A toy company needs a six-legged dancing robot for children from three years up. It sells through large retail chains, which choose their range anew each year and send back whole deliveries when toys arrive dead. Every robot must therefore be run on the line before its moving works are covered, and the works should be able to carry another body next season.

Switched on, the robot dances by itself. It steps forward and back, turns its body from side to side on its legs, raises its arms in turn, plays songs, and lights its face, its chest and a pattern on the floor. It also obeys a 38 kHz infrared handset that another firm supplies. It is used indoors on tables and smooth floors. Children will hold a leg, twist the body and bend the arms while it runs, and nothing may break. Parents change the cells, sometimes the wrong way round. The lid must need a tool, and its fastener must stay on the toy.

The maker is a toy factory with a toolroom, moulding, painting, printing, sewing and assembly lines. Nearby suppliers cast, stamp, turn, head and coil metal, and make electronics, motors, textiles and packaging.

| Target | Limit |
|---|---|
| Yearly volume | 100,000 |
| Room in the carton, in any pose | 170 x 170 x 200 mm high |
| Mass with cells | 450 g at most |
| Supply | 4.5 V, standard cells |
| Dancing on one alkaline set | 2 h at least |
| Full steps | 1 per second at least |
| Turn of the body | 10° each way at least |
| Rise and fall of each hand | 20 mm at least |
| Standing at any point of a step | on a 5° slope |
| Falls onto a hard floor | five from 0.85 m |
| Standards | EN 71, IEC 62115 |

# The design

## What the dance demands

The robot must stand on some of its legs while the others move. Six legs at 60° form two sets of three, and each set can carry the body alone. I plan for 350 g with cells, or 3.4 N.

The hard cases are lifting that weight at every step, a leg held by a child, and a body twisted by hand. Every joint needs either a stop or something that gives way.

## One motor or many

| Drive | At the brief's limits | Result |
|---|---|---|
| Twelve small servos | 12 x 9 g = 108 g, a quarter of the mass limit, and twelve sets of leads | loses |
| Separate motors for legs, waist and arms | 3 x 17 g, and the phases drift without sensors | loses |
| One motor, with legs, waist and arms linked | 17 g, with the phase fixed by the linkage | chosen |

Six separate leg cranks would need shafts in three directions. Instead, each set of legs hangs on one rigid tripod. Two crankshafts carry both tripods, half a turn apart, so each tripod travels round a circle of 3.5 mm radius without tilting. Reversing the motor reverses the walk.

## Gearing between too weak and too slow

A size 130 motor gives about 0.7 N mm at 6,500 rpm on 4.5 V. Lifting the body takes 3.4 N x 3.5 mm = 12 N mm at the cranks. With sliding feet and friction I estimate a peak of 29 N mm, still to be tested. I take 90% efficiency for each 3:1 stage.

| Ratio | Torque at the cranks | Speed |
|---|---|---|
| 27:1 | 14 N mm, too weak | 241 rpm |
| **81:1** | **37 N mm** | **80 rpm** |
| 243:1 | 100 N mm | 27 rpm, too slow |

All four stages are 30 to 10 teeth of module 0.5, on 10 mm centres. The last pinion drives both crank wheels, so the shafts stay in step.

A six-ramp clutch in the train slips at an estimated 80 N mm at the cranks when the motor drives. A forced leg also works against the friction of the two stages between, so there the clutch holds to 80 / 0.9⁴ = 122 N mm, and the last pinion would see about 90 MPa, above acetal's yield. The clutch spring must therefore press with only 80 / 122, or two thirds, of its force: a forced leg then slips it at 80 N mm, and the motor at 80 x 0.9⁴ = 52 N mm, still above the 37 it gives. That limits a tripod to 80 / 3.5 = 23 N when the throw stands square to the load. Near dead centre the clutch protects less, so a leg forced there must be tested.

## Legs that step and sweep

Each leg hangs from a swivel on an upright hip post, through a 16 mm link. The tripod's ball holds the leg 21 mm below the knee, and the toe meets the floor 53 mm below it, so the leg enlarges the tripod's movement. The middle foot of a set travels about 16 mm fore and aft, and its partners about 10 mm. The feet must therefore slide, so the toes are hard acetal; rubber would make them fight each other.

The link swings about 13° each way. Jaws on the swivel stop a forced leg at 16°.

The feet stand about 57 mm from the axis. At the worst point of a step, the nearest edge of the support triangle is about 24 mm away. With the centre of mass near 100 mm high, a 5° slope shifts it 9 mm, which leaves 15 mm for the forward weight of head and arms.

## The waist and arms take their motion from the legs

A separate waist crank would need more gearing through the deck. The tripods already move 3.5 mm in opposite directions on either side of the axis. A post on each, 15.3 mm out, turns the torso by atan(3.5 / 15.3) = 12.9°. At 20 mm out it would give only 9.9°.

A crossbar on the gearbox passes through forked levers on the arms, 28 mm above the shoulders. As the torso turns, one arm rises and the other falls, by 12.7° each way.

| Axis | Needs, estimated | Available | If forced |
|---|---|---|---|
| Cranks | 29 N mm | 37 N mm | clutch slips at 122 as drawn, at 80 with the softer spring |
| Waist | 15 N mm | 37 x 15.3 / 3.5 = 162 N mm, shared with the legs | stops 0.6° past the travel |
| Each arm | 8 N mm | from the waist | detent gives way near 200 |

The bearings are plain and greased. Their hardest case is 23 N at a middle leg's ball, 53 mm out. The crank pins stand 8.9 mm either side of the axis, so the nearer one takes 23 x 61.9 / 17.8 = 80 N. It overhangs its 6 mm journal, which sees about 106 N, or 5 MPa. With the throw level, that crank also works against the other with 80 x 3.5 = 280 N mm. This puts 280 / 7.5 = 37 N on a gear tooth, about 60 MPa at the pinion, which is just under acetal's yield and must be tested. The same push at the far side leg tips the tripod; the waist post stops that in a slot of the deck, with 23 x 60 / 14.2 = 97 N.

## Materials and how the pieces are made

At 100,000 a year, moulds suit nearly every shaped piece. Most walls are 1.4 to 1.6 mm, with about 1° of draft, or 0.6° on ribs and bores.

| Pieces | Material | Process | What it asks of the shape |
|---|---|---|---|
| Body shells, lid, ears, arms, leg shells, switch knob | ABS | injection moulding | open hollows; body and arms split on a seam |
| Gearbox, lower frame, battery tray, mask, chest panel, motor cap | ABS | injection moulding | bores along the draw, few side pins |
| Upper frame, cranks, leg links, leg carriers | acetal | injection moulding | cored posts |
| Gears, shoulder levers | acetal | injection moulding | teeth and bore in one half of the mould |
| Clutch pinion, waist shoes, hip swivels | PA6 | injection moulding | slides for the swivel's bore |
| Tripods | PA6-GF30 | injection moulding | parting through the balls |
| Visor, muzzles, lenses, sensor window | PC | injection moulding | flanges or tabs for the gates |
| Crankshafts, clutch shaft, leg pins, waist posts, crossbar | C10C steel | cold heading | constant section, small heads |
| Battery contacts | 301 stainless | stamping | flat strip with lanced leaves |
| Cell and clutch springs | spring steel | coiling | closed ends |
| Face diffuser | PET | die cutting | flat |
| Main board | FR4 | board making | flat outline, two screw holes |

The tripod needs its glass fibre. The bar to the far leg sees 23 N x 46 mm / 20 mm³ = 53 MPa in bending, and twist besides, which is more than moist plain nylon stands.

## Cells, light and sound

Three AA cells give 4.5 V. At 0.5 A, two hours take 1 Ah, and an alkaline AA gives about 1.5 Ah at that draw. AAA cells would last about an hour.

The cells lie in the head under a lid with two tongues and one M2 screw. The screw's thread is larger than its hole in the lid, so it stays there. Lands in the tray keep a reversed cell off the plus leaf, and the board has a guard as well.

Motor, capacitor, speaker, slide switch, infrared receiver, floor lamp, cells, screws, insert, ribbon and gear pins are bought.

## Leads across a turning waist

The motor and lamp leads leave cleats on the gearbox mast, close to the waist axis, and have slack above them. The lamp leads reach the mast through a hollow column with a 5.6 mm bore, clear of the tripods. Their plug has a 1.25 mm pitch so that it passes the bore; the other plugs have 2 mm.

## Run it, then cover it

1. Close the gearbox on its gears, with pins through the crank wheels to hold the timing.
2. Hang the tripods on the cranks, then fit the upper frame, motor, legs and floor light.
3. Run this chassis on a test supply.
4. Close the two body shells round the deck's rim, with tray, face, board and switch between them.
5. Fit cells and lid, and test again.

Another body can use the same chassis if it keeps the waist groove, the two slotted lugs and the shoulder levers. In use, only the cells are serviced.

## Check against the brief

| Target | Verdict |
|---|---|
| 100,000 a year | not shown yet: moulded, headed and stamped pieces suit it, but mould cavities and assembly time must be worked out |
| 170 x 170 x 200 mm | met: about 150 mm over splayed legs, 180 mm high at the top of a step |
| 450 g | to be tested: 350 g planned, and it could reach 390 g |
| 4.5 V | met: three AA cells |
| 2 h | to be tested: about 3 h expected |
| 1 step per second | to be tested: 80 rpm = 1.3 expected at 4.5 V; the speed at the cells' voltage after 2 h must be worked out |
| Body turn 10° | met: 12.9°, about 12° after play |
| Hand travel 20 mm | met: about 24 mm after play |
| 5° slope | to be tested: 15 mm calculated, from which the forward weight of head and arms, still to be worked out, takes its share |
| Five falls, EN 71, IEC 62115 | to be tested |
| Forced legs, waist and arms | to be tested, with the softer clutch spring |
| 38 kHz handset | to be tested with the other firm's handset; a 38 kHz receiver sits behind the forehead window |
| Tool-only lid, fastener kept | met: a cross-head screw, whose 2 mm thread can't drop through the lid's 1.7 mm hole |
| Cells put in backwards | met: a reversed cell does not reach the plus leaf, which lies about 0.6 mm behind the lands |
| Run before covering | met |
| Songs, lit face, chest and floor | to be tested: speaker and floor lamp are drawn, but the lamps for face and chest must still be placed on the board |

Five weak spots stay open. Torque is only 1.3 times the estimated need, and tired cells can stall the motor before the clutch slips, so the controller cuts the motor after a second above 0.45 A. If the measured peak comes near 37 N mm, a stronger motor must go in. The feet scuff at every step. The cells in the head keep the centre of mass high. The clutch and arm detent depend on friction, so their slipping loads must be tested with grease. A forced middle leg brings the last gear teeth close to yield; if they bend in the test, the output pinion and crank wheels must be made wider.

## The clutch is still too stiff for a forced leg

The model that follows still has the stronger clutch spring. The robot can't be released until the softer one is in, because a child who forces a middle leg could ruin the last gears.

design.py (build123d, millimetres) builds the pieces and their assembly, and ends with product, the parts list, where each made piece names the folder of its shop programs. Its other words: bodies: what moves as one, the first standing still; joins: how the copies of a body hold; joints: a tree, each at 0 in the pose drawn; holds_by: the pair that keeps a setting, or hand, or load; flexible: thin and springy; stops: copies that meet at the end of a range; loops: pins that close a linkage; couples: gears, screws, belts and cables; cables: drawn only; order: each copy with the way it comes from, and how far; show: about six seconds of the product at work; along: threaded on before the wire is fixed; yearly: how many are made in a year; spec: the ratings, loads, sizes and flows of such a product; drives: what moves each axis; balances: it walks, flies, swims or balances. Part 1 of 3:

FILE: design.py
"""A six-legged dancing toy robot. One motor turns two crankshafts; they carry two tripods round half a turn apart
the tripods lift and swing the six legs and twist the waist, and the twist swings the arms. It faces -y; its left is +x.
It starts to dance when it is switched on. The infrared handset that also commands it is a controller in a case of its own, and is left out."""

import functools
import itertools
import math

from build123d import *


# Mouldings in general
WALL = 1.6
THIN = 1.4  # wall of the small mouldings
DRAFT = 1
LEAST_DRAFT = 0.6  # ribs, bores and long bosses
PLAY = 0.15  # a side, in running fits
GAP = 0.1  # a side, between pieces that stand still
GRIP = 0.08  # on the width, where a shaft with flats or a strip is pressed; its knurl or barbs bite besides
PIN_GRIP = 0.025  # on the plain diameter, where a round pin is pressed; its knurl stands 0.15 over that and bites
LEAD = 0.3  # lead-in chamfers
FAR = 60  # longer than any feature that runs into a wall

# Screws and pins
SCREW_D, PILOT_D, PILOT_LEAD, CLEAR_D, BOSS_D = 2.2, 1.8, 0.05, 2.4, 5
BODY_SCREW_D, BODY_PILOT_D, BODY_CLEAR_D, BODY_BOSS_D = 2.6, 2.1, 2.8, 5.4
HEAD_ROOM_D, BODY_HEAD_ROOM_D = 4.6, 5.2
WASHER_D, ARM_WASHER_D, WASHER_T = 8, 10, 0.5
SHORT_SCREW, CASE_SCREW, BODY_SCREW, STUB_SCREW, ARM_SCREW = 6.5, 16, 8, 4.5, 16  # lengths
PIN_D, PIN_L, PIN_HEAD_D, PIN_HEAD_H, PIN_EDGE = 2, 12, 3.2, 0.8, 0.2
CLEAT_GAP, CLEAT_T = 2.1, 1  # two fins, between which a pair of leads is bedded in hot melt

# Head: a ball behind, which runs forward into a face with round ends
HEAD_R, HEAD_Y, HEAD_Z = 44, 5, 132.2
SNOUT = [  # y, half width, bottom, top
    (-3, 44.2, 88.9, 175.6),
    (-11, 44.4, 91.2, 173.9),
    (-19, 44.5, 94.2, 171.3),
    (-27, 44.6, 97.2, 168),
    (-35, 44.7, 100, 164.6),
    (-43, 44.7, 102.5, 161.4),
    (-51, 44.6, 104.6, 158.6),
    (-59, 44.5, 106.3, 156.2),
]
CROWN = 0.0013  # sets how much the flats of a section fall away from the seam; the longer the flat, the steeper the fall
FACE_Y, FACE_Z, FACE_LEAN, RIM_R = -47.5, 131, 6, 1.2
VISOR_A, VISOR_B, VISOR_EDGE = 41.2, 24.6, 1.2  # half width, half height, edge radius
VISOR_LAP, VISOR_SEAT, VISOR_BACK = 1.1, 2.45, 3.7  # the flange's width, and its depths behind the rim
MASK_BACK = VISOR_BACK + THIN
FACE_LUG_X, FACE_LUG_H = 37, 18
EYE_X, EYE_UP, EYE_R, SLIT, EYE_BRIDGE = 19.6, 4.8, 10.2, 2.2, 1.6
SMILE_UP, SMILE_R, SMILE_END = -6.6, 11.3, -11
FILM_HALF, FILM_LOW, FILM_TOP, FILM_CORNER, FILM_T, FILM_HOLE = 32.5, -19.5, 17, 6, 0.25, 5.4  # the diffuser behind the slits
WINDOW_W, WINDOW_Y, WINDOW_L, WINDOW_TOP, WINDOW_WALL, WINDOW_FLANGE = 8.8, -42.8, 7.6, 164.2, 1.3, 1.1
BROW_SLOPE, BROW_Z, WINDOW_LAP = 21, 159.6, 1.8  # the brow's underside at the window
RECEIVER = (5, 3.4, 6)
BODY_SCREWS = [(-38.5, 149.5, 13), (33.5, 148, 3), (26.5, 75, 0)]  # y, z, and x of the seat
BODY_PILOT_DEPTHS, SPIGOT_L = [22, 19, 12], 1.2  # each boss stands in the end of its screw tube
LAP_OUT, LAP_T, LAP_L = 0.95, 1, 1.5  # the seam's step: the left shell's outer edge, and the right shell's lip behind it
HEAD_LAP, TORSO_LAP, CHIN_LAP = (-22, 33), (80, 96), 7  # where it runs: degrees up the back of the head, z on the torso, and its length under the chin
SEAM_PEGS = [(-33.2, 66.9), (33.2, 66.9)]  # y and z: they hold the waist's bearing shut
SEAM_PEG_D, SEAM_PEG_L, SEAM_PEG_GRIP, SEAM_BLOCK, SEAM_CORE_D, SEAM_CORE_L = 3.4, 3.5, 0.08, (6, 5.2), 1.5, 7

# Battery lid and tray
LID_X, LID_FRONT, LID_SEAM, LID_STEP_Y, LID_LOW = 26, -37, 161.2, 8, 155
CAP_D, CAP_Y, CAP_H, COIN_SLOT, COIN_DEPTH, COIN_ANGLE = 37, -6, 0.8, (24, 3.6), 1.4, -42
LID_SCREW_Y, LID_SEAT_Z = 29.5, 161.8
LID_SCREW_D, LID_SCREW_L, LID_THREAD_L, LID_NECK_D, LID_HOLE_D = 2, 8, 3, 1.4, 1.7  # M2; its thread is driven through the hole once, and then keeps it on the lid
INSERT_D, INSERT_L = 3, 4
RIBBON_W, RIBBON_T, RIBBON_TOP = 10, 0.1, 165.5  # it lies under the cells and lifts them out
TONGUE_X, TONGUE_W, TONGUE_L, TONGUE_Z = 13, 6, 2.5, 160.8
LID_RIBS, LID_RIB_W = (-20, 12), 38
CELL_D, CELL_L, CELL_PITCH, CELL_Y, CELL_Z = 14.3, 50.3, 14.8, -3.9, 148.5  # IEC LR6 (AA)
TRAY_W, TRAY_L, TRAY_TOP, DECK_HALF, DECK_FRONT, DECK_R = 44.6, 56.6, 158.5, 27.5, -35.5, 32.5
TRAY_FLOOR = CELL_Z - CELL_D / 2 - RIBBON_T
TRAY_PEGS, TRAY_PEG_D, TRAY_PEG_L = (-18, 12), 3, 3.5
CONTACT_T, CONTACT_W, CONTACT_H, CONTACT_SLOT, BARB, BARB_Z = 0.3, 11, 16, 0.4, (0.25, 1.5), 4
PLUS_GAP, MINUS_GAP = 6, 8.8  # what the lands leave free about a cell's axis; only its pip passes the narrow one
COIL_D, COIL_WIRE, COIL_TURNS, COIL_FREE = 7.6, 0.6, 3, 8  # 2 to 4 N on any cell from 49.2 to 50.5 long
LEAF_W, LEAF_L, LEAF_ROOT, LEAF_ANGLE, LEAF_CUT, LEAF_R = 3, 3.7, 9.8, 13, 0.6, 1.2
TAG_W, TAG_L, TAG_HOLE = 3, 5, 1.2
SPEAKER_D, SPEAKER_H, SPEAKER_RIM, SPEAKER_RIM_H, SPEAKER_TRAY, SPEAKER_FLOOR, SPEAKER_CUP, SPEAKER_VENT = 28, 5, 2, 0.6, 2.6, 22, 13.5, 2.2
SPEAKER_Y, SPEAKER_Z = 4, 134

# Ears
EAR_Y, EAR_Z, EAR_X, EAR_R, EAR_H, EAR_EDGE = -2, 132.5, 35.5, 19, 11.3, 2
DOME_R, DOME_SEAT, DOME_H = 14, 9.3, 17.8
FIN = [(-5, 15), (15, 9), (16, 34.5), (10, 34.5)]  # about the ear's centre
FIN_BACK, FIN_ROOT, FIN_TIP = 1.4, 9, 5.2  # out from the ear's seat
EAR_PEG_UP, EAR_PEG_D = 17, 3  # it runs up the ear's wall, and its end stands in a hole of the left shell and keeps the fin from turning
NOTCH_FRONT, NOTCH_TOP, NOTCH_BACK = -6, 24, {"left": 16.5, "right": 7}

# Torso, waist and chest
TORSO_R, TORSO_TOP, FLANGE_R, FLANGE_Z, FLANGE_TOP, FLANGE_EDGE, NECK_BLEND = 33, 109, 37.5, 60, 69.5, 0.9, 2
LEDGE_FALL = 0.6  # level rings are slightly conical, for draft
DECK_Z, DECK_TOP, FRAME_R, FRAME_RIM_R = 61.9, 63.5, 30, 35.5
FORK_X, FORK_W, FORK_Z, FORK_T, FORK_FLARE = 12.8, 14, 65.7, 2, 1  # the slotted lug that the tripod twists
SHOE_D, SHOE_H, SHOE_RIM_D, SHOE_RIM = 5.2, 5.8, 8, 1
SHOE_Z = DECK_TOP + SHOE_RIM / 2
WAIST_STOP_R, WAIST_STOP_W, WAIST_STOP_OVER = 32, 5, 0.6  # a rib in each shell's groove meets the end of a notch in the frame's rim, so many degrees past the twist
PANEL = [(0, 70), (24.5, 70.4), (24.5, 82), (8.3, 97), (0, 97.2)]
PANEL_R, PANEL_Y, PANEL_BORDER, PANEL_RELIEF = 48, -36, 2.1, 0.6
PANEL_BACK_R, PANEL_BACK_Y, PANEL_TAB = 29.7, -16.5, (12, 2)
LENS = [(0, 74), (13.4, 74), (13.4, 88), (6.2, 94), (0, 94)]
LENS_LAP, LENS_T, FACET_W, FACET_H, FACET_RISE = 1.2, 1.1, 3.3, 2.8, 0.9
SWITCH_DIP, SWITCH_SEAT = 30, 32.2  # under the back of the head; the seat's distance from its centre
SWITCH_BODY, SWITCH_LEVER, SWITCH_TRAVEL, SWITCH_PITCH = (12.7, 6.9, 8), (4, 3, 4), 4, 4.7
KNOB, KNOB_PLATE, KNOB_ROOM = (6.6, 5.6, 7.2), (11.6, 7, 1.2), 0.4

# Arms, about the shoulder's axis and the plane where their halves meet
SHOULDER_X, SHOULDER_Z, DRUM_R, DRUM_IN, DRUM_OUT, DRUM_FACE_R = 43, 98.3, 12, 7.2, 11.5, 7.6
ELBOW_Y, ELBOW_Z, FOREARM_RISE, ELBOW_R = -8, -14, 5, 7
FOREARM = [(7, 9), (15, 11), (24, 12.6), (31, 12.3)]  # along the forearm, radius
CUFF_AT, CUFF_GROOVE, NECK_W, NECK_T = (25, 27.2), 0.35, 11, 4.5
DRUM_RECESS_D, DRUM_RECESS = 12.6, 0.4
MUZZLE_R, MUZZLE_SEAT, MUZZLE_RIM, MUZZLE_LAP, MUZZLE_NOSE = 10.4, 28, 1.2, 0.75, 41.5
BARREL_D, BARREL_BORE, BARREL_PITCH, BARREL_END = 5, 2.6, 8.8, 52
HUB_D, BEARING_D, BEARING_X, ARM_PEG_AT, ARM_PEG_D = 8, 12, 29.8, 18, 2.6
HUB_END_D, VEE_DEPTH, VEE_SLOPE = 7.4, 1, 27  # one wide notch for each jaw: the arm springs back from 20 degrees, and gives way at about 200 N mm
NOSE_R, NOSE_SLOPE, NOSE_PRESS = 0.4, 50, 0.03
LEVER_T, LEVER_BLADE, LEVER_W, LEVER_LOW, LEVER_SLOT, LEVER_SLIT, JAW_L, JAW_ROOT_D = 3, 1.6, 12.4, 5, 3.9, 1.2, 19, 3
CROSSBAR_D, CROSSBAR_L, CROSSBAR_UP = 3, 62, 28

# Gearbox: four stages of 30 to 10 teeth, 81 to 1
MODULE, PINION_TEETH, WHEEL_TEETH, SHIFT, ADDENDUM, BACKLASH = 0.5, 10, 30, 0.25, 0.95, 0.05
WHEEL_T, LAYER_GAP, CRANK_WHEEL_X, CRANK_WHEEL_T = 1.9, 0.5, -6.6, 5
WHEEL_HUB_D, WHEEL_RIM_D, TIMING_R, TIMING_D = 6.4, 11, 4.6, 1.5  # the crank wheels' recess, and the hole for the timing pin
GATE_R, GATE_WELL_D, GATE_WELL = 4, 2.6, 0.5  # the compound gear runs close to the case, so its gate lies in a well
GEAR_PIN_L, GEAR_PIN_X = 16, (-1, 1, 1)  # each pin reaches further to the side where its seat is shallow
CLUTCH_D, CLUTCH_T, CLUTCH_FROM_D, CLUTCH_ROOM = 7.4, 0.9, 4.6, 0.8  # the clutch's face, where its ramps start, and the wheel's room to lift
RAMPS, RAMP_H, RAMP_TOP, RAMP_ANGLE = 6, 0.4, 0.5, 35  # greased, it slips at about 11 N mm, which is 80 N mm at the cranks
CLUTCH_COIL_D, CLUTCH_WIRE, CLUTCH_TURNS, CLUTCH_FREE, CLUTCH_COIL_L = 3.2, 0.3, 4, 5.8, 3.2  # 2.2 N, and 2.5 N on top of the ramps
COLLAR_D, COLLAR_T = 3.5, 0.6  # the spring's seat on the clutch shaft
CRANK_Z, THROW, MESH_ANGLE = 48.5, 3.5, 27  # at 27 degrees one pinion keeps both crank wheels in phase
CENTRES = MODULE * (PINION_TEETH + WHEEL_TEETH) / 2
CRANK_Y = CENTRES * math.cos(math.radians(MESH_ANGLE))
GEAR_Z = [CRANK_Z + CENTRES * (math.sin(math.radians(MESH_ANGLE)) + k) for k in range(3)]
LAYERS = [CRANK_WHEEL_T + LAYER_GAP, WHEEL_T + LAYER_GAP + CLUTCH_T - GAP, WHEEL_T + CLUTCH_ROOM]  # from the face of one wheel to that of the next
GEAR_X = [CRANK_WHEEL_X + x for x in itertools.accumulate(LAYERS)]
PINION_T = [layer + GAP for layer in LAYERS]
COLLAR_X = GEAR_X[1] + WHEEL_T + CLUTCH_COIL_L
CLUTCH_SHAFT_X, CLUTCH_SHAFT_L = -7, 16.3
MOTOR_Z, MOTOR_X = GEAR_Z[-1] + CENTRES, 0.8
MOTOR_D, MOTOR_FLATS, MOTOR_L, MOTOR_CAP, MOTOR_TABS, MOTOR_SHAFT_L, MOTOR_BOSS, MOTOR_BOSS_H = 20.1, 15.1, 25, 5, 3, 9, 6.1, 1.6  # size 130
MOTOR_TAB_Y, MOTOR_PINION_X, MOTOR_PINION_T = 6.6, 3.1, 3.6
CASE = [(19, 38.5), (19, DECK_Z), (12.3, DECK_Z), (12.3, 92.6), (5.5, 95.5), (5.5, 130.5)]  # half of the outline
CASE_X, CASE_CORNER, CASE_PROUD, PIN_BOSS, CLEAT_Z = 8.3, 1.8, 2, (3, 3.6), (105, 109)
CASE_SCREWS = [(0, 41.5), (-11.8, 59), (11.8, 59), (0, 117)]
CRADLE_X, CLAMP_SCREWS, CLAMP_WINDOW = -0.6, [(0, 96.5), (-6, 69.5)], (16, 6.8)
MOUNT_X, MOUNT_Y, MOUNT_H = 3.2, 16.2, 4.9
SHAFT_AF, SHAFT_BEVEL, SHAFT_D, SHAFT_L = 2.6, 0.7, 3.5, 21.6  # a square with two corners bevelled: wheel and cranks go on in one way only
JOURNAL_D, JOURNAL_X, DISC_X, CHEEK_W, CRANK_PIN_D, CRANK_BORE = 6, 6.9, 10.4, 8.6, 5, 5.2

# Tripods, about their mean place
BALL_R, BALL_Z, BALL_D, BALL_CORE, BALL_NECK, NECK_L, NECK_FLARE = 53, 32, 6, 2.2, 2.9, 10.5, 2
BAR_W, BAR_UP, BAR_DOWN, BAR_Y, BAR_STRAIGHT, BAR_BEND = 4, 2.5, 3, 6, 20, 5
PLATE_X, PLATE_T, PLATE_TOP, PLATE_FRONT, PLATE_BACK, ARCH_PLAY = 14.2, 4.4, 57, -19.4, 13.6, 0.6
BUTTRESS_X, BUTTRESS_FRONT, STEM_W, STEM_ROOT, STEM_BEND_Y = 9, -22.6, 5, (12.4, -18.6), -26.5  # they carry the middle leg's load round the arch
BAND_X, BAND_TOP, GUSSET_X, GUSSET_Y = 18.4, 44.2, 8, 10.2
POST_X, POST_TOP, POST_D, POST_L, POST_BOSS_D = 15.3, 69.5, 3, 22, 5.6
TWIST = math.degrees(math.atan2(THROW, POST_X))  # of the waist, each way

# Frame
LEGS, HIP_R, HIP_Z, HIP_NOTCH, HIP_TOP, HIP_FOOT = 6, 26.9, 52.7, 10, 59.3, 46.3
HIP_POST_D, HIP_COLLAR_D, HIP_PILOT, HIP_CORE_D = 5.6, 8, 7, 2.6
DRUM_Z, BASE_Z, BASE_TOP, BASE_R, RING_W, BASE_HUB_R, COLUMN_R, COLUMN_D, STAY_W = 39, 22, 24, 23, 3, 16, 26.3, 7.4, 5
COLUMNS, STAYS, DUCT = (-30, 90, 270), (30, 210), 150  # degrees from the front
DUCT_R, DUCT_D, DUCT_BORE, LEAD_GROOVE = 25.6, 8.2, 5.6, (2.4, 1.1)  # the floor lamp's leads and their plug pass up a hollow column
LAMP_D, LAMP_T, LAMP_CHIP = 8, 0.8, (3.5, 2.8, 0.8)
VENT_X, VENT_Y, VENT_D = 15.5, 13, 6.4  # in the deck, for the sound
FLOOR_LENS = [(15, 1.3), (14, 3.4), (10.5, 6.1), (5, 7.8)]  # radius, depth under the frame
FLOOR_FACETS, LENS_SCREW_R, LENS_SCREWS = 14, 19, (-15, 165)
LENSLETS, LENSLET_RING = [(2.5, 2.3), (3.8, 2.9), (5.7, 3.4)], 2.8  # radius and width on the flat and on the next two rows of facets; each images the lamp on the floor

# Legs, about the knee: -y is outward and z runs up the leg
SWIVEL_D, LIFT_OUT, LUG_W, LUG_HALF = 8.6, 6.7, 5.6, 5.5
LIFT_STOP, STOP_FROM, STOP_TO, STOP_TIP = 16, 2.9, 5.8, 1.7  # the jaws that stop a forced leg, up and down
LINK_L, EYE_OUTER, KNEE_R, LINK_WEB = 16, 3, 2.4, (3.4, 7.5, 2.6)
SHIN = 21  # from the knee to the tripod's ball
LEG_FRONT = [(1.5, 6.5), (-4.5, 6), (-10, 3.3), (-13.4, -2.5), (-15.4, -12), (-15.7, -21), (-14.6, -32.5), (-12.3, -42), (-8.8, -49), (-3.5, -52.2), (1.5, -52.8)]
LEG_BACK = [(1.5, 1.8), (7.5, 1.2), (9, -3), (8, -14), (5, -32.5), (3.4, -44), (1.6, -49), (-1, -51.5)]
LEG_SIDES = [(11.9, 8), (10.4, -32.5), (7.9, -54)]  # half width, z
LEG_ARCH, LEG_ARCH_AT, LEG_MID = (0.24, 0.11), 11.5, -23  # how the front and the ends fall away to the sides
LEG_DEEP, LEG_EDGE, GROOVE_W, GROOVE_DEPTH, RELIEF = 12, 4.5, 1.2, 0.5, 0.4
SHIELD, SHIELD_BAND = [(0, -23), (1.9, -23), (6.8, -12), (6.8, -2), (0, -2)], 1.7
CHEVRONS, CHEVRON = (-41.5, -46.5), (4.8, 4, 1.2)  # z of the points; half width, rise, stroke
LEG_SCREW_Z, LEG_PEGS, LEG_PEG_D, KEYHOLE_Z, NECK_SLOT = -30, [(-5.4, -8.5), (5.4, -8.5), (0, -41.5)], 2, -13, 4.7
CARRIER, CARRIER_RIB = [(6.2, -45.5), (8.2, -32.5), (9.3, -4.4)], 5
TOE_Z, TOE_R, TOE_W, TOE_EDGE, TOE_BACK = -48.6, 4.5, 11.4, 1.5, 3

# Main board, in the face's coordinates
BOARD_BACK, BOARD_T, BOARD_HALF, BOARD_TOP, BOARD_LOW, BOARD_TONGUE, BOARD_END = 20.7, 1.2, 31, 5, -21, 7, -52
BOARD_HOLES = [(-26.5, -13.5), (26.5, -13.5)]
PLUG_Y, JST_PH, PICOBLADE = -17.5, 2, 1.25  # the plugs' row and their pitches; the lamp's plug is small enough for its duct
PLUGS = {"motor": (-19, JST_PH), "supply": (-10.5, JST_PH), "receiver": (-2, JST_PH), "speaker": (8.5, JST_PH), "lamp": (17, PICOBLADE)}  # x of pin 1

X, Y, Z = Vector(1, 0, 0), Vector(0, 1, 0), Vector(0, 0, 1)
FOOT = (Align.CENTER, Align.CENTER, Align.MIN)
TOP = (Align.CENTER, Align.CENTER, Align.MAX)
CUT, KEEP = Mode.SUBTRACT, Mode.INTERSECT


def sin(degrees):
    return math.sin(math.radians(degrees))


def cos(degrees):
    return math.cos(math.radians(degrees))


def tan(degrees):
    return math.tan(math.radians(degrees))


FACE = Plane(origin=(0, FACE_Y, FACE_Z), x_dir=X, z_dir=(0, -cos(FACE_LEAN), -sin(FACE_LEAN)))
RIM = Plane(FACE.location * Rot(0, DRAFT, 0))  # the left half of the rim falls back by its draft
SWITCH = Plane(origin=(0, HEAD_Y, HEAD_Z), x_dir=X, z_dir=(0, cos(SWITCH_DIP), -sin(SWITCH_DIP))).offset(SWITCH_SEAT)
FOREARM_PLANE = Plane(origin=(0, ELBOW_Y, ELBOW_Z), x_dir=X, z_dir=(0, -cos(FOREARM_RISE), sin(FOREARM_RISE)))


# Features that many pieces share; each acts on the part that is being built


def boss(at, way, d, length, mode=Mode.ADD, draft=0):
    """A round boss, peg or hole, d across at its start, that narrows along its way by draft (or widens, if that is negative)."""
    with Locations(Plane(origin=at, z_dir=way)):
        if draft:
            Cone(d / 2, d / 2 - length * tan(draft), length, align=FOOT, mode=mode)
        else:
            Cylinder(d / 2, length, align=FOOT, mode=mode)


def pilot(at, way, depth, d=PILOT_D, mode=CUT):
    """The hole for a thread-forming screw, with a little draft."""
    boss(at, way, d + PILOT_LEAD, depth, mode, LEAST_DRAFT)


def lead_in(at, way, d, mode=CUT):
    """The chamfer at the mouth of a bore."""
    boss(at, way, d + 2 * LEAD, LEAD + GAP, mode, 45)


def pad(plane, sketch, length, mode=Mode.ADD, draft=0):
    """A sketch on a plane, extruded along the plane's normal (against it, if length is negative)."""
    for face in (plane * sketch).faces():
        way = plane.z_dir * math.copysign(1, length)
        extrude(face if face.normal_at().dot(way) > 0 else -face, abs(length), taper=draft, mode=mode)


def turned(plane, sketch, mode=Mode.ADD, arc=360):
    """A profile (radius, height), revolved about the plane's normal from its x axis on."""
    section = Plane(origin=plane.origin, x_dir=plane.x_dir, z_dir=-plane.y_dir)
    revolve(section * sketch, Axis(plane.origin, plane.z_dir), arc, mode=mode)


def outline(points, grow=0, corner=0):
    with BuildSketch() as sketch:
        Polygon(*(points if sum(a[0] * b[1] - a[1] * b[0] for a, b in zip(points, [*points[1:], points[0]])) > 0 else points[::-1]), align=None)
        if grow:
            offset(amount=grow, kind=Kind.INTERSECTION)
        if corner:
            fillet(sketch.vertices(), corner)
    return sketch.sketch


def both_sides(half):
    """A symmetric outline from its +x half; points on the middle line that lie level with their neighbours are dropped."""
    points = [*half, *[(-x, y) for x, y in half[::-1] if x]]
    return [p for k, p in enumerate(points) if p[0] or points[k - 1][1] != p[1]]


def oblong(x0, x1, y0, y1, corner=0):
    return outline([(x0, y0), (x1, y0), (x1, y1), (x0, y1)], corner=corner)


def flatted(d, flats):
    with BuildSketch() as sketch:
        Circle(d / 2)
        Rectangle(2 * d, flats, mode=KEEP)
    return sketch.sketch


def slot(a, b, width):
    with BuildSketch() as sketch:
        SlotCenterPoint(((a[0] + b[0]) / 2, (a[1] + b[1]) / 2), b, width)
    return sketch.sketch


def coil_spring(d, wire, length):
    with BuildPart() as coil:
        boss((0, 0, 0), Z, d, length)
        boss((0, 0, 0), Z, d - 2 * wire, length, CUT)
    return coil.part


def cleat(y0, y1, thick=CLEAT_T):
    """Two fins along y."""
    return oblong(CLEAT_GAP / 2, CLEAT_GAP / 2 + thick, y0, y1) + oblong(-CLEAT_GAP / 2 - thick, -CLEAT_GAP / 2, y0, y1)


def level(z):
    return Plane.XY.offset(z)


def across(x, frame=Plane.XY):
    return Plane(frame.location * Plane.YZ.offset(x).location)


def ahead(y):
    """The upright plane at y; its normal points forward."""
    return Plane.XZ.offset(-y)


def round_about(degrees, radius, z=0):
    """The point at a radius from the waist's axis, so many degrees from the front toward the left."""
    return Vector(radius * sin(degrees), -radius * cos(degrees), z)


# Head and torso


def oval(a, b):
    """A section of the head, 2a wide and 2b high: round ends, and flats that are slightly crowned."""
    flat, steps, quarter = max(a - b, 0), 10, []
    for k in range(steps + 1):
        run = (flat + math.pi * b / 2) * k / steps
        turn = min(run / b, math.pi / 2)
        x = flat + b * math.cos(turn) - (run - turn * b)
        quarter.append((x, b * math.sin(turn) * (1 - CROWN * flat * x / a)))
    upper = [(-x, y) for x, y in quarter] + quarter[-2::-1]
    ring = (upper + [(x, -y) for x, y in upper[-2:0:-1]])
    ring = [ring[0], *ring[:0:-1]]
    return Face(Wire([Edge.make_spline([Vector(*p) for p in ring], periodic=True, parameters=list(range(len(ring) + 1)))]))


@functools.cache
def head(inset=0):
    r = HEAD_R - inset
    rows = [(HEAD_Y + r * cos(t), r * sin(t), HEAD_Z - r * sin(t), HEAD_Z + r * sin(t)) for t in (90 - 10.75 * k for k in range(8, -1, -1))]
    rows += [(y, a - inset, low + inset * 1.05, top - inset * 1.05) for y, a, low, top in SNOUT]
    return Solid.make_loft([(ahead(y) * Pos(0, (low + top) / 2) * oval(a, (top - low) / 2)).outer_wire() for y, a, low, top in rows])


def ear_seat(side, grow):
    with BuildSketch() as sketch:
        with Locations((EAR_Y, EAR_Z)):
            Circle(EAR_R + grow)
            add(oblong(NOTCH_FRONT - grow, NOTCH_BACK[side] + grow, 0, NOTCH_TOP + grow))
    return sketch.sketch


def side_pockets(side, wall):
    """Flat seats for the ear and for the shoulder's drum."""
    pad(across(EAR_X - wall), ear_seat(side, 2 * GAP + wall), 15, CUT, -DRAFT)
    boss((EAR_X - wall, 0, SHOULDER_Z), X, 2 * (DRUM_R + 0.5 + wall), 15, CUT, -DRAFT)


@functools.cache
def shell_outside(side):
    """The skin of one half of head and torso, lying at +x."""
    with BuildPart() as skin:
        add(head())
        split(bisect_by=RIM, keep=Keep.BOTTOM)
        fillet(skin.faces().sort_by(Axis.Y)[0].edges(), RIM_R)
        with BuildSketch(Plane.YZ) as torso:
            Polygon((0, FLANGE_Z - LEDGE_FALL), (FRAME_R, FLANGE_Z - LEDGE_FALL), (FLANGE_R, FLANGE_Z + GAP), (FLANGE_R, FLANGE_TOP - LEDGE_FALL / 2), (TORSO_R, FLANGE_TOP + LEDGE_FALL / 2), (TORSO_R, TORSO_TOP), (0, TORSO_TOP), align=None)
            fillet(torso.vertices().group_by(Axis.X)[-1], FLANGE_EDGE)
        revolve(axis=Axis.Z)
        split(bisect_by=Plane.YZ)
        fillet([edge for edge in skin.edges().filter_by(GeomType.BSPLINE) if abs(math.hypot((edge @ 0.3).X, (edge @ 0.3).Y) - TORSO_R) < 0.01], NECK_BLEND)
        side_pockets(side, 0)
        boss((EAR_X, 0, SHOULDER_Z), -X, BEARING_D, EAR_X - TORSO_R + WALL, draft=-DRAFT)
    return skin.part


def lid_opening(gap):
    """The room that the battery lid takes out of the head; it narrows to both sides, for the shells' draft."""
    with BuildPart() as room:
        for x in (-LID_X + gap, 0, LID_X - gap):
            front, seam = (v + gap + abs(x) * tan(DRAFT) for v in (LID_FRONT, LID_SEAM))
            back, top = (v - abs(x) * tan(DRAFT) for v in (FAR, HEAD_Z + HEAD_R + 11))
            with BuildSketch(across(x)):
                Polygon((front, LID_LOW), (LID_STEP_Y, LID_LOW), (LID_STEP_Y, seam), (back, seam), (back, top), (front, top), align=None)
        loft(ruled=True)
    return room.part


def laps(outside, inside, longer=0):
    """Strips along the seam, at the back of the head and of the torso and under the chin, between two depths under the skin."""
    more = math.degrees(longer / HEAD_R)
    low, high = HEAD_LAP[0] - more, HEAD_LAP[1] + more
    with BuildSketch() as strips:
        with BuildLine():
            arcs = [CenterArc((HEAD_Y, HEAD_Z), HEAD_R - depth, low, high - low) for depth in (outside, inside)]
            for end in (0, 1):
                Line(arcs[0] @ end, arcs[1] @ end)
        make_face()
        add(oblong(TORSO_R - inside, TORSO_R - outside, TORSO_LAP[0] - longer, TORSO_LAP[1] + longer))
        (y0, _, z0, _), (y1, _, z1, _) = SNOUT[4:6]
        with Locations(Location((y0, z0), math.degrees(math.atan2(z0 - z1, y0 - y1)))):
            add(oblong(-CHIN_LAP - longer, longer, outside, inside))
    return strips.sketch


@functools.cache
def shell_room(side):
    """All that the core forms in one half shell: its hollow less the bosses and ribs, and the openings on the seam."""
    wall_r, groove_r, bore_r, lip = TORSO_R - WALL, FLANGE_R - WALL, FRAME_R + 2 * PLAY, DECK_TOP + 1.9
    with BuildPart() as room:
        add(head(WALL))
        split(bisect_by=RIM.offset(-WALL), keep=Keep.BOTTOM)
        # The waist's bore, the groove for the frame's rim, the flange's hollow and the torso
        turned(Plane.XY.rotated((0, 0, 180)), outline([
            (0, FLANGE_Z - 3), (bore_r, FLANGE_Z - 2), (bore_r, DECK_Z - GAP - LEDGE_FALL), (groove_r, DECK_Z - GAP), (groove_r, DECK_TOP + GAP), (bore_r, DECK_TOP + GAP + LEDGE_FALL),
            (bore_r, lip), (groove_r, lip + LEDGE_FALL), (groove_r, FLANGE_TOP - WALL - GAP), (wall_r, FLANGE_TOP - WALL - GAP + LEDGE_FALL), (wall_r, TORSO_TOP), (0, TORSO_TOP)]))
        split(bisect_by=across(-1))
        side_pockets(side, WALL)
        # Shoulder bearing
        boss((BEARING_X, 0, SHOULDER_Z), X, BEARING_D, 10, CUT, -DRAFT)
        # Slotted lug for the waist's shoe, with a flared mouth, and the waist's stop in the groove
        half = SHOE_D / 2 + GAP
        mouth = outline([(x, s * y) for s in (1, -1) for x, y in ((FORK_X - GAP, half + FORK_FLARE), (FORK_X + FORK_FLARE, half))[::s]])
        with BuildPart(mode=CUT):
            pad(across(FORK_X), oblong(-FORK_W / 2, FORK_W / 2, FORK_Z - FORK_T / 2, FORK_Z + FORK_T / 2), FLANGE_R - FORK_X, draft=-LEAST_DRAFT)
            for cutter in (mouth, slot((FORK_X, 0), (POST_X + 1, 0), 2 * half)):
                pad(level(FORK_Z - FORK_T), cutter, 2 * FORK_T, CUT)
        pad(across(WAIST_STOP_R), oblong(-WAIST_STOP_W / 2, WAIST_STOP_W / 2, DECK_Z - 1, DECK_TOP + 1), FLANGE_R - WAIST_STOP_R, CUT, -LEAST_DRAFT)
        # Lug behind the face mask
        pad(across(FACE_LUG_X, FACE), oblong(-FACE_LUG_H / 2, FACE_LUG_H / 2, -MASK_BACK - PLAY - THIN, -MASK_BACK - PLAY), 10, CUT, -LEAST_DRAFT)
        # Stops behind the chest panel
        pad(across(PANEL[1][0] - 1.5), oblong(PANEL_BACK_Y + GAP, PANEL_BACK_Y + THIN, PANEL[1][1] + 0.5, PANEL[1][1] + 4), 10, CUT, -LEAST_DRAFT)
        pad(across(2), oblong(-PANEL_BACK_R + 0.8, -PANEL_BACK_R + 2, PANEL[-1][1] + 0.3, PANEL[-1][1] + 2.2), 16, CUT, -LEAST_DRAFT)
        # Sockets for the tray's pegs
        for y in TRAY_PEGS:
            boss((DECK_HALF + GAP, y, TRAY_TOP - WALL / 2), X, TRAY_PEG_D + 2 * THIN, 15, CUT, -DRAFT)
            boss((DECK_HALF, y, TRAY_TOP - WALL / 2), X, TRAY_PEG_D + 2 * GAP, TRAY_PEG_L + 0.3, draft=LEAST_DRAFT)
        # Cradle for the switch: two angles, and a web at its end
        long, wide, high = SWITCH_BODY
        for s in (-1, 1):
            angle = [(s * y, z) for y, z in ((1.4, -GAP), (1.4, -GAP - 1.1), (wide / 2 + 1.35, -GAP - 1.1), (wide / 2 + 1.35, high + 4), (wide / 2 + PLAY, high + 4), (wide / 2 + PLAY, -GAP))]
            pad(across(-2, SWITCH), outline(angle), 36, CUT, -LEAST_DRAFT)
        pad(across(long / 2 + GAP, SWITCH), oblong(-wide / 2 - 0.6, wide / 2 + 0.6, high / 2 - 0.6, high / 2 + 0.6), 25, CUT, -LEAST_DRAFT)
        # Screw bosses on the left, screw tubes on the right
        for (y, z, seat), depth in zip(BODY_SCREWS, BODY_PILOT_DEPTHS):
            if side == "left":
                boss((seat, y, z), X, BODY_BOSS_D, 40, CUT, -LEAST_DRAFT)
                pilot((seat - 0.5, y, z), X, depth + 0.5, BODY_PILOT_D, Mode.ADD)
        # Blocks on the seam, cored out; sockets and a rebate on the left, pegs and a lip on the right
        for y, z in SEAM_PEGS:
            pad(Plane.YZ, Pos(y, z) * oblong(*[s * size / 2 for size in SEAM_BLOCK for s in (-1, 1)], corner=1.5), TORSO_R, CUT, -LEAST_DRAFT)
            boss((0, y, z), X, SEAM_CORE_D, SEAM_CORE_L)
            if side == "left":
                boss((0, y, z), X, SEAM_PEG_D - SEAM_PEG_GRIP, SEAM_PEG_L + LEAD)
                lead_in((0, y, z), X, SEAM_PEG_D - SEAM_PEG_GRIP, Mode.ADD)
        if side == "left":
            pad(across(-1), laps(LAP_OUT, WALL + LAP_T, 2 * PLAY), LAP_L + 1 + 2 * GAP)
        else:
            add(seam_fittings(), mode=CUT)
        # Openings
        pad(FACE.offset(-WALL - 1), oval(VISOR_A + GAP, VISOR_B + GAP), WALL + 2)
        add(lid_opening(0) - head(2 * WALL))
        pad(ahead(PANEL_BACK_Y - 1), outline(both_sides(PANEL), GAP), 22)
        pad(across(-1), oblong(WINDOW_Y - WINDOW_L / 2 - GAP, WINDOW_Y + WINDOW_L / 2 + GAP, BROW_Z - 3, WINDOW_TOP + 1), WINDOW_W / 2 + GAP + 1, draft=LEAST_DRAFT)
        pad(across(-1, SWITCH), oblong(-KNOB[1] / 2 - 0.25, KNOB[1] / 2 + 0.25, high + 0.5, high + 6), (KNOB[0] + SWITCH_TRAVEL) / 2 + KNOB_ROOM + 1, draft=LEAST_DRAFT)
        boss((BEARING_X - 1, 0, SHOULDER_Z), X, HUB_D + 2 * PLAY + GAP, EAR_X - BEARING_X + 1.5, draft=LEAST_DRAFT)
        boss((EAR_X - WALL - 1, EAR_Y, EAR_Z), X, CLEAR_D, WALL + 1.5)
        if side == "left":
            boss((EAR_X - WALL - 1, EAR_Y, EAR_Z + EAR_PEG_UP), X, EAR_PEG_D + 2 * PLAY, WALL + 1.5)
        split(bisect_by=across(-1))
    return room.part


@functools.cache
def seam_fittings():
    """What reaches across the seam from the right shell, drawn at +x: the screw tubes, each to its boss in the left shell, the lip and the hollow pegs."""
    lip = laps(LAP_OUT + GAP, LAP_OUT + GAP + LAP_T)
    with BuildPart() as fittings:
        for y, z in SEAM_PEGS:
            boss((0, y, z), -X, SEAM_PEG_D, SEAM_PEG_L)
        chamfer(fittings.edges().group_by(Axis.X)[0], LEAD)
        for y, z in SEAM_PEGS:
            boss((0, y, z), -X, SEAM_CORE_D, SEAM_PEG_L, CUT)
        pad(Plane.YZ, lip, -LAP_L)
        pad(Plane.YZ, lip, LID_X, draft=-LEAST_DRAFT)
        for y, z, seat in BODY_SCREWS:
            boss((-seat - SPIGOT_L, y, z), X, BODY_HEAD_ROOM_D + 2.2, FAR, draft=-LEAST_DRAFT)
            boss((-seat, y, z), -X, BODY_BOSS_D + GAP, SPIGOT_L, CUT, -3 * DRAFT)
    return fittings.part


def screw_wells():
    with BuildPart() as wells:
        for y, z, seat in BODY_SCREWS:
            boss((-seat + WALL, y, z), X, BODY_HEAD_ROOM_D, FAR, draft=-LEAST_DRAFT)
            boss((-seat, y, z), X, BODY_CLEAR_D, WALL + 1)
    return wells.part


def make_left_shell():
    with BuildPart() as shell:
        add(shell_outside("left"))
        add(shell_room("left"), mode=CUT)
    return shell.part


def make_right_shell():
    with BuildPart() as shell:
        add(shell_outside("right"))
        add(shell_room("right"), mode=CUT)
        add(seam_fittings().split(Plane.YZ, Keep.BOTTOM))
        add(screw_wells(), mode=CUT)
        mirror(about=Plane.YZ, mode=Mode.REPLACE)
    return shell.part


@functools.cache
def lid_outside():
    with BuildPart() as cap:
        boss((0, CAP_Y, LID_SEAM), Z, CAP_D, 25, draft=DRAFT)
        add(head().moved(Pos(0, 0, CAP_H)), mode=KEEP)
    with BuildPart() as coin_slot:
        half = Vector(COIN_SLOT[0] - COIN_SLOT[1], 0).rotate(Axis.Z, COIN_ANGLE) / 2
        pad(level(LID_SEAM), slot((-half.X, CAP_Y - half.Y), (half.X, CAP_Y + half.Y), COIN_SLOT[1]), 25)
        add(head().moved(Pos(0, 0, CAP_H - COIN_DEPTH)), mode=CUT)
    with BuildPart() as skin:
        add(head())
        add(lid_opening(PLAY), mode=KEEP)
        add(cap.part)
        add(coin_slot.part, mode=CUT)
        boss((0, LID_SCREW_Y, LID_SEAT_Z + THIN), Z, HEAD_ROOM_D, 10, CUT, -DRAFT)
    return skin.part


def lid_fittings():
    """What hangs under the lid: the screw's well and its skirt, two tongues that hook under the brow, and two ribs that hold the cells down."""
    with BuildPart() as fittings:
        boss((0, LID_SCREW_Y, LID_SEAT_Z), Z, HEAD_ROOM_D + 2.4, 10, draft=-DRAFT)
        boss((0, LID_SCREW_Y, TRAY_TOP), Z, BOSS_D, LID_SEAT_Z - TRAY_TOP, draft=-DRAFT)
        for y in LID_RIBS:
            pad(level(CELL_Z + CELL_D / 2 + 0.5), oblong(-LID_RIB_W / 2, LID_RIB_W / 2, y - 0.5, y + 0.5), 22, draft=-LEAST_DRAFT)
        for x in (-TONGUE_X, TONGUE_X):
            pad(level(TONGUE_Z - THIN), oblong(x - TONGUE_W / 2, x + TONGUE_W / 2, LID_FRONT + 3 * PLAY, LID_FRONT + 3 * PLAY + WALL), 6, draft=-DRAFT)
        add(head(WALL / 2), mode=KEEP)
        for x in (-TONGUE_X, TONGUE_X):
            pad(level(TONGUE_Z - THIN), oblong(x - TONGUE_W / 2 + 0.5, x + TONGUE_W / 2 - 0.5, LID_FRONT - TONGUE_L, LID_FRONT + 1.5), THIN)
    return fittings.part


def make_battery_lid():
    with BuildPart() as lid:
        add(lid_outside())
        add(head(WALL), mode=CUT)
        add(lid_fittings())
        boss((0, LID_SCREW_Y, LID_SEAT_Z + THIN), Z, HEAD_ROOM_D, 10, CUT, -DRAFT)
        boss((0, LID_SCREW_Y, LID_SEAT_Z), Z, LID_HOLE_D, THIN, CUT)
        boss((0, LID_SCREW_Y, TRAY_TOP), Z, CLEAR_D, LID_SEAT_Z - TRAY_TOP, CUT, DRAFT)
    return lid.part


# The contacts' places at the tray's front end: x of the middle, and width. The back end is the same, turned round.
CONTACTS = {"bridge": (-CELL_PITCH / 2, CONTACT_W + CELL_PITCH), "end": (CELL_PITCH, CONTACT_W)}
TRAY_ENDS = [Plane(Pos(0, CELL_Y, TRAY_FLOOR) * Rot(0, 0, turn) * Pos(0, -TRAY_L / 2)) for turn in (0, 180)]
MINUS_AT = [(-CELL_PITCH, CELL_PITCH), (0,)]  # at the front end and at the back end
LEAF_TIP = CONTACT_T + LEAF_R * (1 - cos(LEAF_ANGLE)) + LEAF_L * sin(LEAF_ANGLE)
COIL_L = TRAY_L - LEAF_TIP - CELL_L - CONTACT_T


def tray_hollow(grow=0):
    return oblong(-TRAY_W / 2 - grow, TRAY_W / 2 + grow, CELL_Y - TRAY_L / 2 - grow, CELL_Y + TRAY_L / 2 + grow)


def contact_slots(minus, reach):
    with BuildSketch() as slots:
        for x, wide in CONTACTS.values():
            add(oblong(x - (wide - GRIP) / 2, x + (wide - GRIP) / 2, 0, CONTACT_SLOT))
        for cells in ((-CELL_PITCH, 0), (CELL_PITCH, CELL_PITCH)):
            first, last = (x + s * (MINUS_GAP if x in minus else PLUS_GAP) / 2 for s, x in zip((-1, 1), cells))
            add(oblong(first, last, 0, reach))
    return slots.sketch


def make_battery_tray():
    depth, under, deck = TRAY_TOP - TRAY_FLOOR, TRAY_FLOOR - THIN, TRAY_TOP - WALL
    with BuildPart() as tray:
        with BuildSketch(level(deck)):
            with Locations((0, HEAD_Y)):
                Circle(DECK_R)
            add(oblong(-DECK_HALF, DECK_HALF, DECK_FRONT, HEAD_Y + 10, 5))
            Rectangle(2 * DECK_HALF, 4 * FAR, mode=KEEP)
        extrude(amount=WALL)
        pad(level(under), tray_hollow(THIN), deck - under, draft=-LEAST_DRAFT)
        pad(level(TRAY_FLOOR), tray_hollow(), depth, CUT, -LEAST_DRAFT)
        # Lands at both ends, slotted for the contacts; they keep a reversed cell off the plus leaf
        lip = CONTACT_SLOT + 1.2
        for end, minus in zip(TRAY_ENDS, MINUS_AT):
            pad(end, oblong(-TRAY_W / 2 - 0.6, TRAY_W / 2 + 0.6, -0.6, lip + 0.2), depth, draft=LEAST_DRAFT)
            pad(end, contact_slots(minus, lip + 1), depth, CUT, -LEAST_DRAFT)
            pad(end, oblong(CELL_PITCH - TAG_W / 2 - 0.3, CELL_PITCH + TAG_W / 2 + 0.3, 0, 1.2), -THIN, CUT)
        # Ribs between the cells, with a gap for the ribbon
        for x, s in itertools.product((-CELL_PITCH / 2, CELL_PITCH / 2), (-1, 1)):
            pad(level(TRAY_FLOOR), oblong(x - 0.6, x + 0.6, CELL_Y + s * (RIBBON_W / 2 + 1), CELL_Y + s * 18), 4.5, draft=DRAFT)
        # Pegs for the shells, and the boss for the insert that takes the lid's screw
        for y in TRAY_PEGS:
            for s in (-1, 1):
                boss((s * (DECK_HALF - 2.5), y, TRAY_TOP - WALL / 2), s * X, TRAY_PEG_D, TRAY_PEG_L + 2.5)
        chamfer(tray.edges().group_by(Axis.X)[0] + tray.edges().group_by(Axis.X)[-1], LEAD)
        boss((0, LID_SCREW_Y, deck), -Z, 2 * INSERT_D + 2 * GAP, INSERT_L + 2 - WALL, draft=DRAFT)
        boss((0, LID_SCREW_Y, TRAY_TOP), -Z, INSERT_D, INSERT_L + 1, CUT)
        # Seat for the speaker, with a gap for its wires
        ledge = SPEAKER_Z + SPEAKER_RIM_H + 0.5
        boss((0, SPEAKER_Y, under), -Z, SPEAKER_D + 2.8, under - SPEAKER_Z, draft=DRAFT)
        boss((0, SPEAKER_Y, SPEAKER_Z), Z, SPEAKER_D + 2 * GAP, ledge - SPEAKER_Z, CUT)
        boss((0, SPEAKER_Y, ledge), Z, SPEAKER_D - 1.6, under - ledge, CUT, DRAFT)
        pad(level(SPEAKER_Z), oblong(-3, 3, SPEAKER_Y - SPEAKER_D / 2 - 3, SPEAKER_Y), under - SPEAKER_Z, CUT, DRAFT)
    return tray.part


def barb(width):
    return [(width / 2, BARB_Z - BARB[1]), (width / 2 + BARB[0], BARB_Z), (width / 2, BARB_Z)]

def contact(width, leaves):
    """A barbed strip that stands in the tray's slots. Its lanced leaves lean toward +y: each meets a cell's pip, or centres a coil spring."""
    with BuildPart() as strip:
        pad(ahead(CONTACT_T), oblong(-width / 2, width / 2, 0, CONTACT_H, 0.5), CONTACT_T)
        for s in (-1, 1):
            pad(ahead(CONTACT_T), outline([(s * x, z) for x, z in barb(width)]), CONTACT_T)
        for x in leaves:
            bend = math.radians(LEAF_ANGLE) * (LEAF_R + CONTACT_T / 2)
            pad(ahead(CONTACT_T), oblong(x - LEAF_W / 2 - LEAF_CUT, x + LEAF_W / 2 + LEAF_CUT, LEAF_ROOT - bend - LEAF_L - LEAF_CUT, LEAF_ROOT), CONTACT_T, CUT)
            with BuildSketch(across(x - LEAF_W / 2)):
                with BuildLine():
                    ends = []
                    for r in (LEAF_R, LEAF_R + CONTACT_T):
                        arc = CenterArc((LEAF_R + CONTACT_T, LEAF_ROOT), r, 180, LEAF_ANGLE)
                        ends.append((arc @ 0, PolarLine(arc @ 1, LEAF_L, LEAF_ANGLE - 90) @ 1))
                    for a, b in zip(*ends):
                        Line(a, b)
                make_face()
            extrude(amount=LEAF_W, dir=X)
    return strip.part


def make_bridge_contact():
    return contact(CONTACTS["bridge"][1], (-CELL_PITCH / 2, CELL_PITCH / 2))


def make_end_contact():
    with BuildPart() as strip:
        add(contact(CONTACT_W, (0,)))
        pad(ahead(CONTACT_T), oblong(-TAG_W / 2, TAG_W / 2, -TAG_L, 1, 0.5), CONTACT_T)
        boss((0, 0, TAG_W / 2 - TAG_L), Y, TAG_HOLE, CONTACT_T, CUT)
    return strip.part


def make_cell_spring():
    return coil_spring(COIL_D, COIL_WIRE, COIL_L)


# Face, about the middle of the rim; z points forward


def make_visor():
    with BuildPart() as visor:
        pad(level(-VISOR_BACK), oval(VISOR_A, VISOR_B), VISOR_BACK)
        fillet(visor.edges().group_by(Axis.Z)[-1], VISOR_EDGE)
        pad(level(-VISOR_BACK), oval(VISOR_A + VISOR_LAP, VISOR_B + VISOR_LAP), VISOR_BACK - VISOR_SEAT)
        pad(level(-VISOR_BACK), oval(VISOR_A - THIN, VISOR_B - THIN), VISOR_BACK - THIN, CUT)
    return visor.part


def make_face_mask():
    with BuildPart() as mask:
        pad(level(-MASK_BACK), oval(VISOR_A + VISOR_LAP, VISOR_B + VISOR_LAP), THIN)
        with BuildSketch(level(-MASK_BACK)):
            with Locations((-EYE_X, EYE_UP), (EYE_X, EYE_UP)):
                Circle(EYE_R)
                Circle(EYE_R - SLIT, mode=CUT)
                Rectangle(2 * EYE_R + 1, EYE_BRIDGE, mode=CUT)
        extrude(amount=THIN, mode=CUT)
        with BuildSketch(level(-MASK_BACK)):
            with Locations((0, SMILE_UP)):
                Circle(SMILE_R)
                Circle(SMILE_R - SLIT, mode=CUT)
            add(oblong(-SMILE_R, SMILE_R, SMILE_END - SMILE_R, SMILE_END), mode=KEEP)
        extrude(amount=THIN, mode=CUT)
        reach = BOARD_BACK - BOARD_T - MASK_BACK
        for x, y in BOARD_HOLES:  # bosses for the main board
            boss((x, y, BOARD_T - BOARD_BACK), Z, BOSS_D - 0.4, reach, draft=-LEAST_DRAFT)
            pilot((x, y, BOARD_T - BOARD_BACK), Z, reach)
    return mask.part


def make_face_diffuser():
    """A milky film behind the mask, which the lamps light up as a whole."""
    with BuildPart() as film:
        pad(Plane.XY, oblong(-FILM_HALF, FILM_HALF, FILM_LOW, FILM_TOP, FILM_CORNER), FILM_T)
        for x, y in BOARD_HOLES:
            boss((x, y, 0), Z, FILM_HOLE, FILM_T, CUT)
    return film.part


def make_main_board():
    with BuildPart() as board:
        pad(Plane.XY, board_outline(), BOARD_T)
        for x, y in BOARD_HOLES:
            boss((x, y, 0), Z, CLEAR_D, BOARD_T, CUT)
    return board.part


def board_outline():
    return outline(both_sides([(BOARD_TONGUE, BOARD_END), (BOARD_TONGUE, BOARD_LOW), (BOARD_HALF, BOARD_LOW), (BOARD_HALF, BOARD_TOP)]), corner=1.5)


BROW = Plane(Pos(0, 0, BROW_Z - WINDOW_TOP) * Rot(BROW_SLOPE, 0, 0))  # in the window's coordinates: its top is z = 0


def make_sensor_window():
    with BuildPart() as window:
        pad(Plane.XY, oblong(-WINDOW_W / 2 + GAP, WINDOW_W / 2 - GAP, -WINDOW_L / 2 + GAP, WINDOW_L / 2 - GAP, 0.4), -9, draft=-LEAST_DRAFT)
        fillet(window.edges().group_by(Axis.Z)[-1], 0.3)
        split(bisect_by=BROW.offset(-WINDOW_FLANGE))
        extrude(BROW * oblong(-WINDOW_W / 2 - WINDOW_LAP, WINDOW_W / 2 + WINDOW_LAP, -3, 3), WINDOW_FLANGE / cos(BROW_SLOPE), dir=-Z)  # flange under the brow
        pad(level(-WINDOW_WALL), oblong(-WINDOW_W / 2 + WINDOW_WALL, WINDOW_W / 2 - WINDOW_WALL, -WINDOW_L / 2 + WINDOW_WALL, WINDOW_L / 2 - WINDOW_WALL), -9, CUT, -LEAST_DRAFT)
    return window.part


# Ears, about the middle of their seat; x points outward


def ear():
    with BuildPart() as cup:
        boss((0, 0, 0), X, 2 * EAR_R, FIN_BACK)
        boss((FIN_BACK, 0, 0), X, 2 * EAR_R, EAR_H - FIN_BACK, draft=DRAFT)
        fillet(cup.edges().group_by(Axis.X)[-1], EAR_EDGE)
    return cup.part


def hollow_ear():
    boss((EAR_H, 0, 0), -X, 2 * (DOME_R + GAP), EAR_H - DOME_SEAT, CUT)
    boss((0, 0, 0), X, 2 * (EAR_R - THIN), DOME_SEAT - THIN, CUT, DRAFT)
    boss((0, 0, 0), X, BOSS_D + 2 * PLAY, EAR_H, CUT)


def make_right_ear():
    with BuildPart() as cup:
        add(ear())
        hollow_ear()
    return cup.part


def fin(wall):
    """The fin, or with a wall the pocket behind it."""
    with BuildPart() as blade:
        pad(across(FIN_BACK), outline(FIN, -wall), FIN_ROOT - FIN_BACK - wall, draft=DRAFT)
        lean = math.degrees(math.atan2(FIN_ROOT - FIN_TIP, FIN[2][1] - EAR_R))
        split(bisect_by=Plane(origin=(FIN_ROOT - wall - GAP, 0, EAR_R), z_dir=(cos(lean), 0, sin(lean))), keep=Keep.BOTTOM)
        if wall:
            boss((0, 0, 0), X, 2 * EAR_R, EAR_H, CUT, -DRAFT)
    return blade.part


def make_left_ear():
    with BuildPart() as cup:
        add(ear())
        add(fin(0))
        add(fin(THIN), mode=CUT)
        hollow_ear()
        boss((-WALL, 0, EAR_PEG_UP), X, EAR_PEG_D, WALL + DOME_SEAT - THIN, draft=-LEAST_DRAFT)
        chamfer(cup.edges().group_by(Axis.X)[0], LEAD)
    return cup.part


def make_ear_dome():
    with BuildPart() as dome:
        for wall, mode in ((0, Mode.ADD), (THIN, CUT)):
            with BuildSketch(Plane.XY):
                with BuildLine():
                    r, apex = DOME_R - wall, DOME_H - wall
                    Polyline((apex, 0), (DOME_SEAT, 0), (DOME_SEAT, r), (EAR_H - wall / 3, r))
                    TangentArc((apex, 0), (EAR_H - wall / 3, r), tangent=(0, 1))
                make_face()
            revolve(axis=Axis.X, mode=mode)
        boss((0, 0, 0), X, BOSS_D - 0.3, DOME_H - THIN / 2, draft=-LEAST_DRAFT)
        pilot((0, 0, 0), X, DOME_H - THIN)
    return dome.part


# Chest


def chest_curve(depth, mode):
    """The upright cylinder that lies a depth behind the chest panel's border."""
    boss((0, PANEL_Y + PANEL_R, FLANGE_Z), Z, 2 * (PANEL_R - depth), FAR, mode)


def panel_hollow():
    with BuildPart() as hollow:
        pad(ahead(PANEL_BACK_Y), outline(both_sides(PANEL), -THIN), 22, draft=LEAST_DRAFT)
        chest_curve(PANEL_RELIEF + THIN, KEEP)
    return hollow.part


def make_chest_panel():
    with BuildPart() as field:
        pad(ahead(PANEL_BACK_Y), outline(both_sides(PANEL), -PANEL_BORDER), 22)
        chest_curve(PANEL_RELIEF, CUT)
    with BuildPart() as flanges:  # they lie behind the torso's wall
        pad(ahead(PANEL_BACK_Y), oblong(-TORSO_R, TORSO_R, PANEL[1][1] + 0.4, PANEL[2][1] - 0.4), 5, draft=LEAST_DRAFT)
        pad(ahead(-PANEL_BACK_R + 2), oblong(-PANEL_TAB[0] / 2, PANEL_TAB[0] / 2, PANEL[-1][1] - 1, PANEL[-1][1] + PANEL_TAB[1]), 5)
        boss((0, 0, FLANGE_Z), Z, 2 * (TORSO_R - WALL - GAP), FAR, KEEP)
    with BuildPart() as panel:
        pad(ahead(PANEL_BACK_Y), outline(both_sides(PANEL)), 22, draft=LEAST_DRAFT)
        chest_curve(0, KEEP)
        add(field.part, mode=CUT)
        add(flanges.part)
        add(panel_hollow(), mode=CUT)
        boss((0, 0, FLANGE_Z), Z, 2 * PANEL_BACK_R, FAR, CUT)
        pad(ahead(-PANEL_BACK_R), outline(both_sides(LENS), GAP / 2), 10, CUT)
    return panel.part


def make_chest_lens():
    face, seat = PANEL_RELIEF + FACET_RISE - GAP, PANEL_RELIEF + THIN
    with BuildPart() as flange:
        pad(ahead(PANEL_BACK_Y), outline(both_sides(LENS), LENS_LAP), 22)
        chest_curve(seat, KEEP)
    with BuildPart() as lens:
        pad(ahead(PANEL_BACK_Y), outline(both_sides(LENS)), 22)
        chest_curve(face, KEEP)
        add(flange.part)
        chest_curve(seat + LENS_T, CUT)
        (_, low), (half, _), (_, shoulder), (top_half, top) = LENS[:4]
        facets = []
        for row in range(int((top - low) / FACET_H)):
            z = low + 0.2 + (row + 0.5) * FACET_H
            room = min(half, half - (half - top_half) * (z + FACET_H / 2 - shoulder) / (top - shoulder))
            count = int(room / FACET_W)
            for column in range(-count, count):
                turn = math.degrees((column + 0.5) * FACET_W / PANEL_R)
                facets.append(Pos(0, PANEL_Y + PANEL_R, z) * Rot(0, 0, turn) * Pos(0, face - PANEL_R - FACET_RISE / 2 + GAP) * Rot(0, 0, 180))
        with Locations(*facets):
            w, h = FACET_W - 2 * GAP, FACET_H - 2 * GAP
            Wedge(w, FACET_RISE, h, w / 2 - GAP, h / 2 - GAP, w / 2 + GAP, h / 2 + GAP)
    return lens.part


def make_switch_knob():
    with BuildPart() as knob:
        pad(Plane.XY, oblong(-KNOB[0] / 2, KNOB[0] / 2, -KNOB[1] / 2, KNOB[1] / 2, 0.5), KNOB[2], draft=LEAST_DRAFT)
        fillet(knob.edges().group_by(Axis.Z)[-1], 0.5)
        pad(Plane.XY, oblong(-KNOB_PLATE[0] / 2, KNOB_PLATE[0] / 2, -KNOB_PLATE[1] / 2, KNOB_PLATE[1] / 2, 1.5), KNOB_PLATE[2])
        pad(Plane.XY, oblong(-SWITCH_LEVER[0] / 2 - GAP / 2, SWITCH_LEVER[0] / 2 + GAP / 2, -SWITCH_LEVER[1] / 2 - GAP / 2, SWITCH_LEVER[1] / 2 + GAP / 2), KNOB[2] - THIN, CUT, LEAST_DRAFT)
    return knob.part


# Arms. Each half is drawn at +x of the plane where they meet, and mirrored if it lies on the other side.


def forearm_profile(wall):
    """Half a section of the forearm; with a wall, of its hollow, which ends in a groove for the muzzle's rim."""
    end, mouth = FOREARM[-1]
    with BuildSketch() as profile:
        with BuildLine():
            elbow = CenterArc((0, 0), ELBOW_R - wall, -90, 74)
            if wall:
                front, back, groove = MUZZLE_SEAT + MUZZLE_RIM + GAP, MUZZLE_SEAT - GAP, MUZZLE_R + MUZZLE_LAP + GAP
                side = Spline(elbow @ 1, *[(r - wall, t) for t, r in FOREARM[:-1]], tangents=(elbow % 1, (0.08, 1)))
                Polyline(side @ 1, (groove - 0.1, back - 1.5), (MUZZLE_R - 0.8, back - 1.3), (MUZZLE_R - 0.8, back - 0.2), (groove, back), (groove, front), (MUZZLE_R + GAP, front + 0.1), (MUZZLE_R + GAP, end + 1), (0, end + 2), elbow @ 0)
            else:
                side = Spline(elbow @ 1, *[(r, t) for t, r in FOREARM[:-1]], tangents=(elbow % 1, (0.08, 1)))
                r = FOREARM[-2][1]
                cuff = [point for t in CUFF_AT for point in ((r, t - CUFF_GROOVE), (r - CUFF_GROOVE, t), (r, t + CUFF_GROOVE))]
                Polyline(side @ 1, *cuff, (r, MUZZLE_SEAT + 1), (mouth - 0.3, end - 0.3), (MUZZLE_R, end), (0, end), elbow @ 0)
        make_face()
    return profile.sketch
